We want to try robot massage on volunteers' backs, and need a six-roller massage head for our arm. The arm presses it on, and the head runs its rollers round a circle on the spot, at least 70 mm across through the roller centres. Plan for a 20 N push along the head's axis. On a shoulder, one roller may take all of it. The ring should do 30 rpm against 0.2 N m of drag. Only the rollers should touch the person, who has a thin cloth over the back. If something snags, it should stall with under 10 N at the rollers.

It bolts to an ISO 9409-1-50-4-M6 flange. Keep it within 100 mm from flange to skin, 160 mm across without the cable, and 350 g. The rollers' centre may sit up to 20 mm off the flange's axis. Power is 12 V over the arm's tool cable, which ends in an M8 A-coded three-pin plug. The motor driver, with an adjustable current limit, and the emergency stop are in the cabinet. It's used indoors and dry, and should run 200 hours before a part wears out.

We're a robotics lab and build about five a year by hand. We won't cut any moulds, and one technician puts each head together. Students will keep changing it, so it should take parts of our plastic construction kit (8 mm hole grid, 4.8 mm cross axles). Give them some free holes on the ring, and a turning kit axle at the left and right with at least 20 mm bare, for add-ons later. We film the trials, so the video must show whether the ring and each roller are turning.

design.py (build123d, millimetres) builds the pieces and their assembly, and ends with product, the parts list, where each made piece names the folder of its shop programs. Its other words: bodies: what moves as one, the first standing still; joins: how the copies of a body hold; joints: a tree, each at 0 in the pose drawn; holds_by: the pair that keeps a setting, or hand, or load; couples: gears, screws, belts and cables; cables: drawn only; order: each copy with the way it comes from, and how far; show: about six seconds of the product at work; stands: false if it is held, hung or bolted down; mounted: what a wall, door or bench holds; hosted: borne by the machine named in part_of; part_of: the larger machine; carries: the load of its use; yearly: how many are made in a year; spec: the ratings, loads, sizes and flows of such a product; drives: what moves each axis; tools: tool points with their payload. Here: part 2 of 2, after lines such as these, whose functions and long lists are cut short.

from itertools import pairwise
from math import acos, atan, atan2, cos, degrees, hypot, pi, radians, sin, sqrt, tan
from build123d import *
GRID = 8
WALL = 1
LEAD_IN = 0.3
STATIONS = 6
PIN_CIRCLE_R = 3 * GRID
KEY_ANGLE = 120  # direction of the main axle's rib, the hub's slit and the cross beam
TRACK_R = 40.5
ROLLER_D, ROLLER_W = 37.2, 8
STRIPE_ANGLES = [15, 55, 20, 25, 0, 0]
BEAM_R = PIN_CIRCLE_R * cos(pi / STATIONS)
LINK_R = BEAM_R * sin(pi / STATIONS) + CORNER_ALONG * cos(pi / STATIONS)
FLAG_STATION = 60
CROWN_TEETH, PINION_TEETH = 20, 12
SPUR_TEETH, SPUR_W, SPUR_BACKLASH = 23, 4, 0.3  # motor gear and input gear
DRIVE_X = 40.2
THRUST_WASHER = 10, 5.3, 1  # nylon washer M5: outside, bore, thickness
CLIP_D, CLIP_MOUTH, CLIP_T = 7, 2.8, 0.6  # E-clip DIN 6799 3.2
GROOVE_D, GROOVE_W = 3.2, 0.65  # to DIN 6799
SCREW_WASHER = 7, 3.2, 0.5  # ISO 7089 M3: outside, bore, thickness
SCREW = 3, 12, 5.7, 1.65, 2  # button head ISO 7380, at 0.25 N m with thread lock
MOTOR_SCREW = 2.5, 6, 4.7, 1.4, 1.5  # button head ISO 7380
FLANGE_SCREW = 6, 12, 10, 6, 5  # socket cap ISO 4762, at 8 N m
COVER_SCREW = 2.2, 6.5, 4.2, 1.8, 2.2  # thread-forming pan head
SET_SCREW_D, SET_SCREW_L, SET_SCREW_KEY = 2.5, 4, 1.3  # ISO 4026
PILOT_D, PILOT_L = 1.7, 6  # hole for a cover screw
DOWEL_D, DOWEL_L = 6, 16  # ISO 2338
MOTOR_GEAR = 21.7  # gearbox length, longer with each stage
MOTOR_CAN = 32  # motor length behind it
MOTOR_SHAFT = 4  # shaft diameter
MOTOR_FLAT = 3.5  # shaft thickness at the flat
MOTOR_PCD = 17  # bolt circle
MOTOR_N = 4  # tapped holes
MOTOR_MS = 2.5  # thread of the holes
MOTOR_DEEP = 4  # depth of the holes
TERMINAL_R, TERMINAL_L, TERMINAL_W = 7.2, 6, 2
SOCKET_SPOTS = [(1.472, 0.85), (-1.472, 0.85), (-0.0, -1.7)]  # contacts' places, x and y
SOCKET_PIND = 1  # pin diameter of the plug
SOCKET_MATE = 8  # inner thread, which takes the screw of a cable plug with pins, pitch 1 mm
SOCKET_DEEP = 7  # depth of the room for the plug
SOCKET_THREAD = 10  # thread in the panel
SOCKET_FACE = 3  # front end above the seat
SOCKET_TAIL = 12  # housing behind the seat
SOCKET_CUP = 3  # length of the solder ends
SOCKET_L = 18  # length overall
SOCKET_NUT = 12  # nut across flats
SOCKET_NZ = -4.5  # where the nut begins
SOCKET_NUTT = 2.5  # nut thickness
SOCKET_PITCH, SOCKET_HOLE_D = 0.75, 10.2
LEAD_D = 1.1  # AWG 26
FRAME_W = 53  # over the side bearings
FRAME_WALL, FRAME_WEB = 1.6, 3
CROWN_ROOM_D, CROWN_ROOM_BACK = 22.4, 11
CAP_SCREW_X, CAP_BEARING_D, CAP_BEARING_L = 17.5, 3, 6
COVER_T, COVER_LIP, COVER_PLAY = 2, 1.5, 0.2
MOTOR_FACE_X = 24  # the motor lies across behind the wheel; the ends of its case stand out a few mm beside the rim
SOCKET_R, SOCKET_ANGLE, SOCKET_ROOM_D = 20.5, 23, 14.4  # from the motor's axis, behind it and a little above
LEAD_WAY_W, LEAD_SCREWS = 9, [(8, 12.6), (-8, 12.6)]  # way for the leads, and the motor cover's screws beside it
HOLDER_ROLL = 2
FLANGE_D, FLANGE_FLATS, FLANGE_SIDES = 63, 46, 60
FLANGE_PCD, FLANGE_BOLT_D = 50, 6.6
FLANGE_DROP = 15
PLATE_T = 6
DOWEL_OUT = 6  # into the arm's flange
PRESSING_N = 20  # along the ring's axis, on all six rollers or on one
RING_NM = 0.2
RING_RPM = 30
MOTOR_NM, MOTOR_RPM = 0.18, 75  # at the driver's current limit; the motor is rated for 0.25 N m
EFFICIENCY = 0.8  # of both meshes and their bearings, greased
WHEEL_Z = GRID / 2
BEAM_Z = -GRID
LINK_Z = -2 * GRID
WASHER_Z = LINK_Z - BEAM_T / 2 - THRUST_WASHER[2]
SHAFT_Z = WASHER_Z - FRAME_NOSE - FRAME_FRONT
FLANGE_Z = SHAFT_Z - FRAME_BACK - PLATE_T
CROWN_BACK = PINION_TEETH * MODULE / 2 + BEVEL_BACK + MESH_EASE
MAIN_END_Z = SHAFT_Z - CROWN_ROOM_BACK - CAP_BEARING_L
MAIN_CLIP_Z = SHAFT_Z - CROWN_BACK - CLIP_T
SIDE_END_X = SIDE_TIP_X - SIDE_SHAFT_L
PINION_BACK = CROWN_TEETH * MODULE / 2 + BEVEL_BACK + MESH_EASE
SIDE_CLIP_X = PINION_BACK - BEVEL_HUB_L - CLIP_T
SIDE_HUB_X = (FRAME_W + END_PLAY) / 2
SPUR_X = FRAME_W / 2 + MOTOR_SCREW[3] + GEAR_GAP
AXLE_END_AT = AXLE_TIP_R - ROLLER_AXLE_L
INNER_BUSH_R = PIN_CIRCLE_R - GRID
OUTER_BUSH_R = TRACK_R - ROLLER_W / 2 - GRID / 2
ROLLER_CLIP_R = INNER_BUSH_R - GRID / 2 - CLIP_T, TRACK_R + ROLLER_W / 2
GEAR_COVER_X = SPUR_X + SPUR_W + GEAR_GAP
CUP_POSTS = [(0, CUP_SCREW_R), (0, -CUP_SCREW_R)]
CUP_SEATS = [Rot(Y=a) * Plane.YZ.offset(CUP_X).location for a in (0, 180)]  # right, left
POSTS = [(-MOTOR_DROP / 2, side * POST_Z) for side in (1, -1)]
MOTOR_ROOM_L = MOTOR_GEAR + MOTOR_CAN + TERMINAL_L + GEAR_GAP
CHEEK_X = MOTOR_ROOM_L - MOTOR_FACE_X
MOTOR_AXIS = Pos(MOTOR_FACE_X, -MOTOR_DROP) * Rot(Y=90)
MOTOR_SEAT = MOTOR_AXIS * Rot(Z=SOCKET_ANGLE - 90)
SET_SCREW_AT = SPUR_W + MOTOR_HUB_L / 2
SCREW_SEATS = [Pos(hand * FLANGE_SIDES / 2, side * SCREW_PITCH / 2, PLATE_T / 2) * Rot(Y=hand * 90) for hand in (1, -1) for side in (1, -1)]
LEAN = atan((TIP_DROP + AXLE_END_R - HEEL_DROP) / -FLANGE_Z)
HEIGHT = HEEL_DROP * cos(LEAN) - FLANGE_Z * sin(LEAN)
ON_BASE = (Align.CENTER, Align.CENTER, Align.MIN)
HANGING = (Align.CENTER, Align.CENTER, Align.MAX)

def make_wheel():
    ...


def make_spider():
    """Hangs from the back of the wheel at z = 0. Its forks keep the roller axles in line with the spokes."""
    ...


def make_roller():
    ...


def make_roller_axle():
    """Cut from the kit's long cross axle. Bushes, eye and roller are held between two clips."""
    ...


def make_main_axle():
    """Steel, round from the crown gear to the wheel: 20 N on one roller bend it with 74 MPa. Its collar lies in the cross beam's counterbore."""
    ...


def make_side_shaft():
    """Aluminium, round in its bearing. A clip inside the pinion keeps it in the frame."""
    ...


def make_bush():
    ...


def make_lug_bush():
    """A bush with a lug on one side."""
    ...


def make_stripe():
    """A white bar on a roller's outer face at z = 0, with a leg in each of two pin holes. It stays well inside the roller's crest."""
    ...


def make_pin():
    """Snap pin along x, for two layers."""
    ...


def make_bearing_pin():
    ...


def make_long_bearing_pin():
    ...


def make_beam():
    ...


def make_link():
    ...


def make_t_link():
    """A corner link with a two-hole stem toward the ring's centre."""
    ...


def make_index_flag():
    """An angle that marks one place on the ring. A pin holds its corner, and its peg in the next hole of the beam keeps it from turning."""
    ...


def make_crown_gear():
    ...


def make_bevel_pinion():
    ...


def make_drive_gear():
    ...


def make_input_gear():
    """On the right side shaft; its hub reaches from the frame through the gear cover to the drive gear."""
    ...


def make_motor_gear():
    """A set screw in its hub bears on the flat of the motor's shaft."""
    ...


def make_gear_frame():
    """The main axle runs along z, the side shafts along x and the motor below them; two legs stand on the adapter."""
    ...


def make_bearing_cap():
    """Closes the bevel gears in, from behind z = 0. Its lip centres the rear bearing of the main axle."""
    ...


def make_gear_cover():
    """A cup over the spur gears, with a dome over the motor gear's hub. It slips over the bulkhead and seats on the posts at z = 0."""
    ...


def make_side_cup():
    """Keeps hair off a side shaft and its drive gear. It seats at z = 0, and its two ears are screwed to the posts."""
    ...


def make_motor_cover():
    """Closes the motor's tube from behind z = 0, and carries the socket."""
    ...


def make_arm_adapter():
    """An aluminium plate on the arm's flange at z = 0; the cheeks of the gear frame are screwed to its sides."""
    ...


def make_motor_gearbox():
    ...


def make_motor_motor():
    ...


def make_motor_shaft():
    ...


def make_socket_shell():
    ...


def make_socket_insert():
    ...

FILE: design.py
def make_socket_contacts():
    with BuildPart() as contacts:
        with BuildSketch(Plane.XY.offset(-SOCKET_TAIL - SOCKET_CUP)):
            with Locations(*SOCKET_SPOTS):
                Circle(SOCKET_PIND / 2 + 0.2)
        extrude(amount=SOCKET_L - 0.8)
        for z, depth in ((SOCKET_FACE - 0.8, -SOCKET_DEEP), (-SOCKET_TAIL - SOCKET_CUP, SOCKET_CUP - 0.8)):  # for the plug's pins, and for the solder
            with BuildSketch(Plane.XY.offset(z)):
                with Locations(*SOCKET_SPOTS):
                    Circle(SOCKET_PIND / 2 + 0.02)
            extrude(amount=depth, mode=Mode.SUBTRACT)
    return contacts.part


def make_socket_nut():
    with BuildPart() as nut:
        with BuildSketch(Plane.XY.offset(SOCKET_NZ)):
            RegularPolygon(SOCKET_NUT / 2, 6, major_radius=False)
            Circle(SOCKET_THREAD / 2 + 0.04, mode=Mode.SUBTRACT)
        extrude(amount=SOCKET_NUTT)
    return nut.part


def flat_ring(outside, bore, thickness):
    with BuildPart() as ring:
        Cylinder(outside / 2, thickness, align=ON_BASE)
        Hole(bore / 2)
    return ring.part


def make_thrust_washer():
    return flat_ring(*THRUST_WASHER)


def make_washer():
    return flat_ring(*SCREW_WASHER)


def make_clip():
    """E-clip with its mouth toward +x."""
    with BuildPart() as clip:
        add(flat_ring(CLIP_D, GROOVE_D, CLIP_T))
        Box(CLIP_D, CLIP_MOUTH, CLIP_D, align=(Align.MIN, Align.CENTER, Align.CENTER), mode=Mode.SUBTRACT)
    return clip.part


def headed_screw(size, edge_r, recess):
    """A screw that hangs from the face under its head; the recess is a sketch."""
    d, length, head_d, head_h, _ = size
    with BuildPart() as screw:
        Cylinder(head_d / 2, head_h, align=ON_BASE)
        fillet(screw.edges().sort_by(Axis.Z)[-1], edge_r)
        Cylinder(d / 2, length, align=HANGING)
        chamfer(screw.edges().sort_by(Axis.Z)[0], LEAD_IN)
        with BuildSketch(Plane.XY.offset(head_h)):
            add(recess)
        extrude(amount=-head_h / 2, mode=Mode.SUBTRACT)
    return screw.part


def hexagon(key):
    with BuildSketch() as recess:
        RegularPolygon(key / 2, 6, major_radius=False)
    return recess.sketch


def make_screw():
    return headed_screw(SCREW, SCREW[3] - LEAD_IN, hexagon(SCREW[4]))


def make_motor_screw():
    return headed_screw(MOTOR_SCREW, MOTOR_SCREW[3] - LEAD_IN, hexagon(MOTOR_SCREW[4]))


def make_flange_screw():
    return headed_screw(FLANGE_SCREW, WALL / 2, hexagon(FLANGE_SCREW[4]))


def make_cover_screw():
    with BuildSketch() as cross:
        with PolarLocations(0, 2, angular_range=180):
            Rectangle(COVER_SCREW[4], WALL / 2)
    return headed_screw(COVER_SCREW, COVER_SCREW[3] / 2, cross.sketch)


def make_set_screw():
    with BuildPart() as screw:
        Cylinder(SET_SCREW_D / 2, SET_SCREW_L, align=HANGING)
        chamfer(screw.edges().sort_by(Axis.Z)[0], LEAD_IN)
        extrude(hexagon(SET_SCREW_KEY), -SET_SCREW_KEY, mode=Mode.SUBTRACT)
    return screw.part


def make_dowel():
    with BuildPart() as dowel:
        Cylinder(DOWEL_D / 2, DOWEL_L, align=ON_BASE)
        chamfer(dowel.edges().filter_by(GeomType.CIRCLE), 2 * LEAD_IN)
    return dowel.part


HEAD = Pos(Z=HEIGHT) * Rot(X=90 - degrees(LEAN))
HOLDER = HEAD * Rot(Z=HOLDER_ROLL)
MAIN = HEAD * Rot(Z=KEY_ANGLE)
STATION_ANGLES = range(0, 360, 360 // STATIONS)
LONG_PIN_ANGLES = [FLAG_STATION, KEY_ANGLE, KEY_ANGLE + 180]
DARK_BUSH_ANGLE, LUG_BUSH_ANGLE = 60, 120
STATION = {a: HEAD * Rot(Z=a) * Rot(Y=90) for a in STATION_ANGLES}
SPINDLE = {a: STATION[a] * Rot(Z=-turn) for a, turn in zip(STATION_ANGLES, STRIPE_ANGLES)}
BEAM_PLACES = [HEAD * Rot(Z=a + 180 / STATIONS) for a in STATION_ANGLES[::2]]
CORNER_PLACES = [HEAD * Rot(Z=a) * Pos(0, LINK_R, LINK_Z) for a in STATION_ANGLES[::2]]
CROWN_PHASE = (KEY_ANGLE - HOLDER_ROLL) % (360 / CROWN_TEETH)
PINION_PHASE = 180 / PINION_TEETH + CROWN_PHASE * CROWN_TEETH / PINION_TEETH
FRAME = HOLDER * Pos(Z=SHAFT_Z)
SIDE = [FRAME * Rot(Z=a) * Rot(Y=90) * Rot(Z=PINION_PHASE) for a in (0, 180)]
MOTOR = FRAME * MOTOR_SEAT
ROTOR = FRAME * MOTOR_AXIS * Rot(Z=-PINION_PHASE - 3.5 * 360 / SPUR_TEETH)  # a gap faces the input gear's tooth, the flat faces down
ROTOR_GEAR = ROTOR * Pos(Z=SPUR_X - MOTOR_FACE_X)
SET_SCREW = ROTOR_GEAR * Pos(MOTOR_FLAT - MOTOR_SHAFT / 2 + SET_SCREW_L, 0, SET_SCREW_AT) * Rot(Y=90)
MOTOR_COVER = MOTOR * Pos(Z=-MOTOR_ROOM_L)
SOCKET = MOTOR_COVER * Pos(0, SOCKET_R, -COVER_T) * Rot(X=180)
GEAR_COVER = FRAME * Plane.YZ.offset(GEAR_COVER_X).location
CAP = FRAME * Pos(Z=-CROWN_ROOM_BACK)
CUPS = [FRAME * seat for seat in CUP_SEATS]
COVER_SEATS = [*(GEAR_COVER * Pos(*post, FRAME_WALL) for post in POSTS),
               *(MOTOR_COVER * Pos(x, y, -COVER_T) * Rot(X=180) for x, y in LEAD_SCREWS),
               *(CAP * Pos(hand * CAP_SCREW_X, 0, -COVER_T) * Rot(X=180) for hand in (1, -1)),
               *(place * Pos(x, y, PILOT_L + COVER_T) for place in CUPS for x, y in CUP_POSTS)]
ADAPTER = HOLDER * Pos(0, -FLANGE_DROP, FLANGE_Z)
SEATS = [ADAPTER * seat * Pos(Z=CHEEK_X - FLANGE_SIDES / 2) for seat in SCREW_SEATS]
CLIP_PLACES = [HOLDER * Pos(Z=MAIN_CLIP_Z) * Rot(Z=-90),
               *(FRAME * Rot(Z=a) * Rot(Y=90) * Pos(Z=SIDE_CLIP_X) * Rot(Z=180) for a in (0, 180)),
               *(place * Pos(Z=clip_r) for place in SPINDLE.values() for clip_r in ROLLER_CLIP_R)]
ALONG_Z = Rot(Y=-90)

if __name__ == "__main__":
    roller, roller_axle, stripe = make_roller(), make_roller_axle(), make_stripe()
    full_bush, pin = make_bush(), make_pin()
    short_pin, long_pin = make_bearing_pin(), make_long_bearing_pin()
    long_beam, link = make_beam(), make_link()
    side_shaft, pinion, drive_gear = make_side_shaft(), make_bevel_pinion(), make_drive_gear()
    side_cup = make_side_cup()
    clip, screw, washer = make_clip(), make_screw(), make_washer()
    motor_screw, cover_screw, flange_screw = make_motor_screw(), make_cover_screw(), make_flange_screw()
    assembly = Compound(children=[
        FRAME * make_gear_frame(),  # Gear frame-1
        CAP * make_bearing_cap(),  # Bearing cap-1
        GEAR_COVER * make_gear_cover(),  # Gear cover-1
        MOTOR_COVER * make_motor_cover(),  # Motor cover-1
        *[place * side_cup for place in CUPS],  # Side cup
        *[seat * cover_screw for seat in COVER_SEATS],  # Cover screw
        ADAPTER * make_arm_adapter(),  # Arm adapter-1
        ADAPTER * Pos(FLANGE_PCD / 2, 0, -DOWEL_OUT) * make_dowel(),  # Dowel-1
        *[ADAPTER * Pos(Z=PLATE_T) * spot * flange_screw for spot in PolarLocations(FLANGE_PCD / 2, 4, 45)],  # Flange screw
        *[seat * Pos(Z=SCREW_WASHER[2]) * screw for seat in SEATS],  # Screw
        *[seat * washer for seat in SEATS],  # Washer
        MOTOR * make_motor_gearbox(),  # Gearbox-1
        MOTOR * make_motor_motor(),  # Motor-1
        *[MOTOR * Pos(Z=FRAME_W / 2 - MOTOR_FACE_X) * spot * motor_screw for spot in PolarLocations(MOTOR_PCD / 2, MOTOR_N, 45)],  # Motor screw
        ROTOR * make_motor_shaft(),  # Motor shaft-1
        ROTOR_GEAR * make_motor_gear(),  # Motor gear-1
        SET_SCREW * make_set_screw(),  # Set screw-1
        SOCKET * make_socket_shell(),  # Socket shell-1
        SOCKET * make_socket_insert(),  # Socket insert-1
        SOCKET * make_socket_contacts(),  # Socket contacts-1
        SOCKET * make_socket_nut(),  # Socket nut-1
        HEAD * Pos(Z=WASHER_Z) * make_thrust_washer(),  # Thrust washer-1
        HEAD * Pos(Z=WHEEL_Z) * make_wheel(),  # Wheel-1
        HEAD * Pos(Z=WHEEL_Z) * make_spider(),  # Spider-1
        MAIN * Pos(Z=MAIN_END_Z) * ALONG_Z * make_main_axle(),  # Main axle-1
        MAIN * Pos(Z=SHAFT_Z - CROWN_BACK) * make_crown_gear(),  # Crown gear-1
        *[STATION[a] * Pos(Z=PIN_CIRCLE_R) * short_pin for a in STATION_ANGLES if a not in LONG_PIN_ANGLES],  # Bearing pin
        *[STATION[a] * Pos(Z=PIN_CIRCLE_R) * long_pin for a in LONG_PIN_ANGLES],  # Long bearing pin
        *[place * Pos(BEAM_R, GRID / 2, BEAM_Z) * Rot(Z=90) * long_beam for place in BEAM_PLACES],  # Beam
        MAIN * Pos(Z=LINK_Z) * long_beam,  # Beam-4
        CORNER_PLACES[0] * make_t_link(),  # T link-1
        *[place * link for place in CORNER_PLACES[1:]],  # Link
        HEAD * Rot(Z=FLAG_STATION) * Pos(PIN_CIRCLE_R, 0, LINK_Z) * Rot(Z=-90 - 180 / STATIONS) * make_index_flag(),  # Index flag-1
        *[place * Pos(x, 0, GRID / 2) * ALONG_Z * pin for place in CORNER_PLACES for x in (GRID, -GRID)],  # Pin
        *[place * Pos(Z=AXLE_END_AT) * ALONG_Z * roller_axle for place in SPINDLE.values()],  # Roller axle
        *[place * Pos(Z=TRACK_R) * roller for place in SPINDLE.values()],  # Roller
        *[place * Pos(Z=ROLLER_CLIP_R[1]) * stripe for place in SPINDLE.values()],  # Stripe
        *[place * Pos(Z=INNER_BUSH_R) * full_bush for place in SPINDLE.values()],  # Bush
        *[SPINDLE[a] * Pos(Z=OUTER_BUSH_R) * full_bush for a in STATION_ANGLES if a not in (DARK_BUSH_ANGLE, LUG_BUSH_ANGLE)],  # Bush
        SPINDLE[DARK_BUSH_ANGLE] * Pos(Z=OUTER_BUSH_R) * full_bush,  # Dark bush-1
        SPINDLE[LUG_BUSH_ANGLE] * Pos(Z=OUTER_BUSH_R) * make_lug_bush(),  # Lug bush-1
        *[place * Pos(Z=SIDE_END_X) * ALONG_Z * side_shaft for place in SIDE],  # Side shaft
        *[place * Pos(Z=PINION_BACK) * Rot(X=180) * pinion for place in SIDE],  # Bevel pinion
        SIDE[0] * Pos(Z=SIDE_HUB_X) * make_input_gear(),  # Input gear-1
        SIDE[1] * Pos(Z=SIDE_HUB_X + GRID / 2) * full_bush,  # Bush-11
        *[place * Pos(Z=DRIVE_X) * drive_gear for place in SIDE],  # Drive gear
        *[place * clip for place in CLIP_PLACES],  # Clip
    ])


def point(place):
    return [round(v, 4) for v in place.position]


def way(place, sign=1):
    """The direction of a frame's z."""
    return [round(sign * v, 6) for v in place.z_axis.direction]


def printed(folder, colour):
    return {"folder": folder, "material": PA12, "finish": f"{colour} plastic"}


def kit(name, material, colour):
    return {"bought": f"construction kit {name}", "material": material, "finish": f"{colour} plastic"}


def thread(male, d, pitch, start, end):
    return {"male": male, "d": d, "pitch": pitch, "from": list(start), "to": list(end)}


ABS, PA6, PA12, ACETAL = "ABS", "PA6", "PA12", "acetal (POM)"
STEEL, ALUMINIUM = "steel C45", "aluminium 6061-T6"
WHITE, YELLOW, TAN = "#f0eee4", "#bf9b14", "#cdbb88"
BLACK, CHARCOAL, DARK_GREY, LIGHT_GREY = "#161616", "#2c2d30", "#55575b", "#a3a6ad"
GEAR_MOTOR = "planetary gear motor 22 mm, 12 V, 90 rpm, 0.25 N m"
CONNECTOR = "circular connector M8 A, 3 pins, panel, front mount, 60 V, 3 A"

# What sits on each roller axle from its inner end outward: clip, bush, bearing pin, bush, roller, clip
EYES = ["Bearing pin-1", "Long bearing pin-1", "Long bearing pin-2", "Bearing pin-2", "Bearing pin-3", "Long bearing pin-3"]
OUTER_BUSHES = ["Bush-7", "Dark bush-1", "Lug bush-1", "Bush-8", "Bush-9", "Bush-10"]
ON_ROLLER_AXLE = {n: [f"Bush-{n}", OUTER_BUSHES[n - 1], f"Roller-{n}"] for n in range(1, STATIONS + 1)}
ROLLER_CLIPS = {n: [f"Clip-{2 * n + 2}", f"Clip-{2 * n + 3}"] for n in ON_ROLLER_AXLE}
ON_MAIN_AXLE = ["Wheel-1", "Crown gear-1"]
ON_SIDE_SHAFT = {1: ["Bevel pinion-1", "Input gear-1", "Drive gear-1"], 2: ["Bevel pinion-2", "Bush-11", "Drive gear-2"]}
CORNER_PINS = [f"Pin-{n}" for n in range(1, 7)]
CORNER_LINKS = ["T link-1", "Link-1", "Link-2"]
SIDE_BEAMS = ["Beam-1", "Beam-2", "Beam-3"]
SOCKET_PARTS = ["Socket shell-1", "Socket insert-1", "Socket contacts-1"]
FRONT, REAR = way(HEAD), way(HEAD, -1)
RIGHT, LEFT = way(SIDE[0]), way(SIDE[1])
UP = way(HOLDER * Rot(X=-90))
ROLLING = TRACK_R / (ROLLER_D / 2)  # turns of a roller for one of the ring
RATIO = PINION_TEETH / CROWN_TEETH
DRIVE_NM = round(MOTOR_NM * EFFICIENCY / RATIO, 2)


def copies(piece, first, last):
    return [f"{piece}-{n}" for n in range(first, last + 1)]


def clip_on(n):
    """A clip goes on mouth first."""
    return {"put": [f"Clip-{n}"], "from": way(CLIP_PLACES[n - 1] * Rot(Y=-90)), "travel": 22}


def roller_unit(n, place):
    inner, outer, roller = ON_ROLLER_AXLE[n]
    return {"group": f"roller unit {n}", "steps": [
        {"put": [f"Roller axle-{n}"]},
        clip_on(2 * n + 2),
        *({"put": [copy], "from": way(place), "travel": 55} for copy in (inner, EYES[n - 1], outer, roller)),
        clip_on(2 * n + 3),
        {"put": [f"Stripe-{n}"], "from": way(place), "travel": 25}]}


def along(direction, length):
    return [length * v for v in direction]


def lead(side, colour):
    """From a solder cup of the socket, in a loop and back along the motor, to one of its terminals."""
    x, y = SOCKET_SPOTS[0]
    bend, cup, terminal = 3.2 * LEAD_D, SOCKET_TAIL + SOCKET_CUP - COVER_T - MOTOR_ROOM_L, -MOTOR_GEAR - MOTOR_CAN - TERMINAL_L * 0.6
    back = SOCKET_R - y - 2 * bend
    route = [((x, SOCKET_R - y, cup), (0, 0, 1)), ((x, back + bend, cup + bend), (0, -1, 0)), ((x, back, cup), (0, 0, -1)),
             ((x, back, terminal + bend), (0, 0, -1)), ((x, back - bend, terminal), (0, -1, 0)), ((TERMINAL_R, TERMINAL_W / 2, terminal), (1, -1, 0))]
    places = [MOTOR * Plane((side * p[0], *p[1:]), z_dir=(side * d[0], *d[1:])).location for p, d in route]
    return {"d": LEAD_D, "finish": f"{colour} plastic", "through": [["holder", point(place), way(place)] for place in places]}


def massage(start, end):
    """The motor turns the ring from one angle to another, and the rollers run on the skin without slip."""
    rollers = {f"R{n}": round(end * ROLLING) for n in ON_ROLLER_AXLE}
    return {"move": {"A0": end, **rollers}, "seconds": abs(end - start) / (6 * RING_RPM), "steady": True}


product = {
    "name": "Six-roller massage head",
    "yearly": 5,  # a prototype, of which a laboratory builds a few by hand
    "part_of": "massage robot arm",
    "stands": False,
    "mounted": ["Arm adapter-1"],
    "pieces": {
        "Wheel": printed("wheel", WHITE),
        "Spider": printed("spider", YELLOW),
        "Lug bush": printed("lug_bush", DARK_GREY),
        "Bearing pin": printed("bearing_pin", CHARCOAL),
        "Long bearing pin": printed("long_bearing_pin", CHARCOAL),
        "T link": printed("t_link", YELLOW),
        "Index flag": printed("index_flag", LIGHT_GREY),
        "Input gear": printed("input_gear", LIGHT_GREY),
        "Gear frame": printed("gear_frame", LIGHT_GREY),
        "Bearing cap": printed("bearing_cap", LIGHT_GREY),
        "Gear cover": printed("gear_cover", LIGHT_GREY),
        "Motor cover": printed("motor_cover", LIGHT_GREY),
        "Side cup": printed("side_cup", LIGHT_GREY),
        "Stripe": printed("stripe", WHITE),
        "Roller axle": {"folder": "roller_axle", "material": ACETAL, "finish": f"{LIGHT_GREY} plastic"},
        "Main axle": {"folder": "main_axle", "material": STEEL, "finish": "blackened steel"},
        "Side shaft": {"folder": "side_shaft", "material": ALUMINIUM, "finish": f"{DARK_GREY} anodised aluminium"},
        "Motor gear": {"folder": "motor_gear", "material": ALUMINIUM, "finish": "aluminium"},
        "Arm adapter": {"folder": "arm_adapter", "material": ALUMINIUM, "finish": "aluminium"},
        "Roller": kit("gear, 36 teeth, double bevel", PA6, BLACK),
        "Bush": kit("bush", ABS, LIGHT_GREY),
        "Dark bush": kit("bush, dark", ABS, DARK_GREY),
        "Pin": kit("pin, 2 layers", PA6, BLACK),
        "Beam": kit("beam, 7 holes", ABS, YELLOW),
        "Link": kit("beam, 3 holes", ABS, YELLOW),
        "Crown gear": kit("bevel gear, 20 teeth", PA6, TAN),
        "Bevel pinion": kit("bevel gear, 12 teeth", ACETAL, TAN),
        "Drive gear": kit("spur gear, 12 teeth", ACETAL, LIGHT_GREY),
        "Gearbox": {"bought": GEAR_MOTOR, "material": "steel and zinc", "finish": "steel", "grams": 32.5,
                    "threads": [thread(False, MOTOR_MS, 0.45, point(spot), point(spot * Pos(Z=-MOTOR_DEEP))) for spot in PolarLocations(MOTOR_PCD / 2, MOTOR_N, 45)]},
        "Motor": {"bought": GEAR_MOTOR, "material": "zinc steel", "finish": "grey zinc steel", "grams": 48},
        "Motor shaft": {"bought": GEAR_MOTOR, "material": STEEL, "finish": "steel", "grams": 2},
        "Socket shell": {"bought": CONNECTOR, "material": "brass, nickel plated", "finish": "nickel", "grams": 5,
                         "threads": [thread(True, SOCKET_THREAD, SOCKET_PITCH, (0, 0, -SOCKET_TAIL), (0, 0, 0)),
                                     thread(False, SOCKET_MATE, 1, (0, 0, SOCKET_FACE - SOCKET_DEEP), (0, 0, SOCKET_FACE))]},
        "Socket insert": {"bought": CONNECTOR, "material": "pa66", "finish": "black plastic", "grams": 0.7},
        "Socket contacts": {"bought": CONNECTOR, "material": "brass, gold plated", "finish": "gold", "grams": 0.45},
        "Socket nut": {"bought": CONNECTOR, "material": "brass, nickel plated", "finish": "nickel", "grams": 1,
                       "threads": [thread(False, SOCKET_THREAD, SOCKET_PITCH, (0, 0, SOCKET_NZ), (0, 0, SOCKET_NZ + SOCKET_NUTT))]},
        "Thrust washer": {"bought": "NYLON M5"},
        "Clip": {"bought": "DIN6799 3.2"},
        "Screw": {"bought": "ISO7380 M3x12", "finish": "blackened steel"},
        "Washer": {"bought": "ISO7089 M3", "finish": "blackened steel"},
        "Motor screw": {"bought": "ISO7380 M2.5x6"},
        "Set screw": {"bought": "ISO4026 M2.5x4"},
        "Cover screw": {"bought": "TAPPING 2.2x6.5"},
        "Flange screw": {"bought": "ISO4762 M6x12", "hosted": True},
        "Dowel": {"bought": "ISO2338 6x16"},
    },
    "bodies": {
        "holder": ["Gear frame-1", "Arm adapter-1", "Thrust washer-1", "Gearbox-1", "Motor-1"],
        "ring": ["Main axle-1", *ON_MAIN_AXLE, "Clip-1", "Spider-1", *EYES, *SIDE_BEAMS, "Beam-4", *CORNER_LINKS, *CORNER_PINS, "Index flag-1"],
        "motor shaft": ["Motor shaft-1", "Motor gear-1", "Set screw-1"],
        "right shaft": ["Side shaft-1", *ON_SIDE_SHAFT[1], "Clip-2"],
        "left shaft": ["Side shaft-2", *ON_SIDE_SHAFT[2], "Clip-3"],
        **{f"roller {n}": [f"Roller axle-{n}", *hubs, *ROLLER_CLIPS[n], f"Stripe-{n}"] for n, hubs in ON_ROLLER_AXLE.items()},
    },
    # Cross holes grip lightly, and their ribs carry the torque. Clips and barbs keep on whatever is loaded.
    "joins": [
        *([copy, "Main axle-1", "press"] for copy in ON_MAIN_AXLE),
        *([copy, f"Side shaft-{n}", "press"] for n, hubs in ON_SIDE_SHAFT.items() for copy in hubs),
        *([copy, f"Roller axle-{n}", "press"] for n, hubs in ON_ROLLER_AXLE.items() for copy in hubs),
        *([copy, f"Roller axle-{n}", "snap"] for n, clips in ROLLER_CLIPS.items() for copy in clips),
        ["Clip-1", "Main axle-1", "snap"], ["Clip-2", "Side shaft-1", "snap"], ["Clip-3", "Side shaft-2", "snap"],
        *([eye, "Wheel-1", "snap"] for eye in EYES),
        *([f"Stripe-{n}", f"Roller-{n}", "snap"] for n in ON_ROLLER_AXLE),
        *([SIDE_BEAMS[k // 2], eye, "snap"] for k, eye in enumerate(EYES)),
        ["Index flag-1", "Long bearing pin-1", "snap"], ["Beam-4", "Long bearing pin-2", "snap"], ["Beam-4", "Long bearing pin-3", "snap"],
        *([pin, SIDE_BEAMS[(k + 1) // 2 % 3], "snap"] for k, pin in enumerate(CORNER_PINS)),
        *([CORNER_LINKS[k // 2], pin, "snap"] for k, pin in enumerate(CORNER_PINS)),
        ["Dowel-1", "Arm adapter-1", "press"],
        ["Socket insert-1", "Socket shell-1", "glue"], ["Socket contacts-1", "Socket insert-1", "glue"],  # potted by the socket's maker
    ],
    # The motor turns the ring through the spur gears, the right side shaft and the bevel gears. The drive gears and the left shaft are spare take-offs.
    # Spur and bevel teeth, the bearings in frame and cap, and the thrust washer get silicone grease with PTFE at assembly; the roller axles run dry.
    # The arm holds the head up for its work, and the skin turns the rollers.
    "joints": [
        {"name": "A0", "type": "hinge", "on": "holder", "moves": "ring", "at": point(HEAD * Pos(Z=WASHER_Z - GRID / 2)), "axis": FRONT},
        {"name": "input", "type": "hinge", "on": "holder", "moves": "right shaft", "at": point(SIDE[0] * Pos(Z=FRAME_W / 2 - GRID)), "axis": RIGHT},
        {"name": "motor", "type": "hinge", "on": "holder", "moves": "motor shaft", "at": point(MOTOR), "axis": RIGHT},
        {"name": "second input", "type": "hinge", "on": "holder", "moves": "left shaft", "at": point(SIDE[1] * Pos(Z=FRAME_W / 2 - GRID)), "axis": LEFT},
        *({"name": f"R{n}", "type": "hinge", "on": "ring", "moves": f"roller {n}", "at": point(place * Pos(Z=PIN_CIRCLE_R)), "axis": way(place), "holds_by": "load"}
          for n, place in enumerate(STATION.values(), 1)),
    ],
    "couples": [
        {"follows": "input", "drive": "A0", "ratio": 1 / RATIO, "between": ["Bevel pinion-1", "Crown gear-1"]},
        {"follows": "motor", "drive": "input", "ratio": -1, "between": ["Motor gear-1", "Input gear-1"]},
        {"follows": "second input", "drive": "A0", "ratio": 1 / RATIO, "between": ["Bevel pinion-2", "Crown gear-1"]},
    ],
    "drives": [{"joint": "A0", "by": ["Gearbox-1", "Motor shaft-1"], "rated": DRIVE_NM, "peak": DRIVE_NM, "speed": 6 * MOTOR_RPM * RATIO}],
    # One rail: 12 V from an H-bridge in the arm's cabinet, through the arm's tool cable to contacts 1 and 3 of the socket, and by two leads to the motor.
    # The bridge limits the current to 0.35 A, so that a snag stalls the ring with 6 N at the rollers. The arm's emergency stop cuts the rail.
    # The ring turns freely round, and needs no brake or encoder.
    "cables": [lead(1, "red"), lead(-1, "black")],
    "tools": [{"on": "Wheel-1", "at": point(HEAD * Pos(Z=ROLLER_D / 2)), "payload_kg": 0}],
    # On a flat back all rollers share the pressure; on a shoulder one may take it alone
    "carries": [{"on": rollers, "newtons": PRESSING_N, "way": REAR} for rollers in (copies("Roller", 1, STATIONS), ["Roller-1"])],
    "order": [
        *(roller_unit(n, place) for n, place in enumerate(STATION.values(), 1)),
        {"group": "ring", "steps": [
            {"put": ["Wheel-1"]},
            {"put": ["Spider-1"], "from": REAR, "travel": 20},
            {"put": ["Main axle-1"], "from": REAR, "travel": 35},
            *({"put": [f"@roller unit {n}"], "from": REAR, "travel": 80} for n in ON_ROLLER_AXLE),
            {"put": SIDE_BEAMS, "from": REAR, "travel": 30},
            {"put": CORNER_PINS, "from": REAR, "travel": 30},
            *({"put": [copy], "from": REAR, "travel": 20} for copy in (*CORNER_LINKS, "Index flag-1")),
            *({"put": [copy], "from": REAR, "travel": 50} for copy in ("Beam-4", "Thrust washer-1"))]},
        {"group": "motor cover", "steps": [
            {"put": ["Motor cover-1"]},
            {"put": SOCKET_PARTS, "from": LEFT, "travel": 20},
            {"put": ["Socket nut-1"], "from": RIGHT, "travel": 20}]},
        # The frame lies nose down, so that each pinion rests in its nest; every other gear goes onto a shaft that is in its bearing
        {"group": "head", "steps": [
            {"put": ["Gear frame-1"]},
            {"put": ["Gearbox-1", "Motor-1", "Motor shaft-1"], "from": LEFT, "travel": 80},
            {"put": copies("Motor screw", 1, 4), "from": RIGHT, "travel": 20},
            {"put": ["@motor cover"], "from": LEFT, "travel": 25},
            {"put": copies("Cover screw", 3, 4), "from": LEFT, "travel": 15},
            *(step for n, place in enumerate(SIDE, 1) for step in (
                {"put": [f"Bevel pinion-{n}"], "from": REAR, "travel": 25},
                {"put": [f"Side shaft-{n}"], "from": way(place), "travel": 35},
                clip_on(n + 1),
                {"put": [ON_SIDE_SHAFT[n][1]], "from": way(place), "travel": 50})),
            {"put": ["Motor gear-1"], "from": RIGHT, "travel": 15},
            {"put": ["Set screw-1"], "from": way(SET_SCREW), "travel": 15},
            {"put": ["Gear cover-1"], "from": RIGHT, "travel": 50},
            {"put": copies("Cover screw", 1, 2), "from": RIGHT, "travel": 15},
            *(step for n, place in enumerate(SIDE, 1) for step in (
                {"put": [f"Drive gear-{n}"], "from": way(place), "travel": 40},
                {"put": [f"Side cup-{n}"], "from": way(place), "travel": 45},
                {"put": copies("Cover screw", 2 * n + 5, 2 * n + 6), "from": way(place), "travel": 40})),
            {"put": ["@ring"], "from": FRONT, "travel": 45},
            {"put": ["Crown gear-1"], "from": REAR, "travel": 35},
            {"put": ["Clip-1"], "path": [along(UP, 6), along(REAR, 30)]},
            {"put": ["Bearing cap-1"], "from": REAR, "travel": 30},
            {"put": copies("Cover screw", 5, 6), "from": REAR, "travel": 30}]},
        # The adapter goes on the arm first; the head then sits on it by its cheeks and the dowel, and four screws hold it
        {"put": ["Arm adapter-1"]},
        {"put": ["Dowel-1"], "from": FRONT, "travel": 20},
        {"put": copies("Flange screw", 1, 4), "from": FRONT, "travel": 20},
        {"put": ["@head"], "from": FRONT, "travel": 20},
        *({"put": copies(piece, first, first + 1), "from": side, "travel": 20} for first, side in ((1, RIGHT), (3, LEFT)) for piece in ("Washer", "Screw")),
    ],
    "show": [massage(start, end) for start, end in pairwise([0, 540, 360, 480, 360, 480])],
    "spec": {
        "grams": 85 + 130 + 60 + 10,
        "volts": 12,
        "mates": [["Arm adapter-1", f"PCD {FLANGE_PCD}"]],
        "loads": [{"joint": "A0", "newton_metres": RING_NM}],
        "work": [{"drive": "motor", "by": "motor", "out": "A0", "travel": 360 * RATIO, "newtons": 1000 * RING_NM, "rated": 1000 * MOTOR_NM}],
    },
}
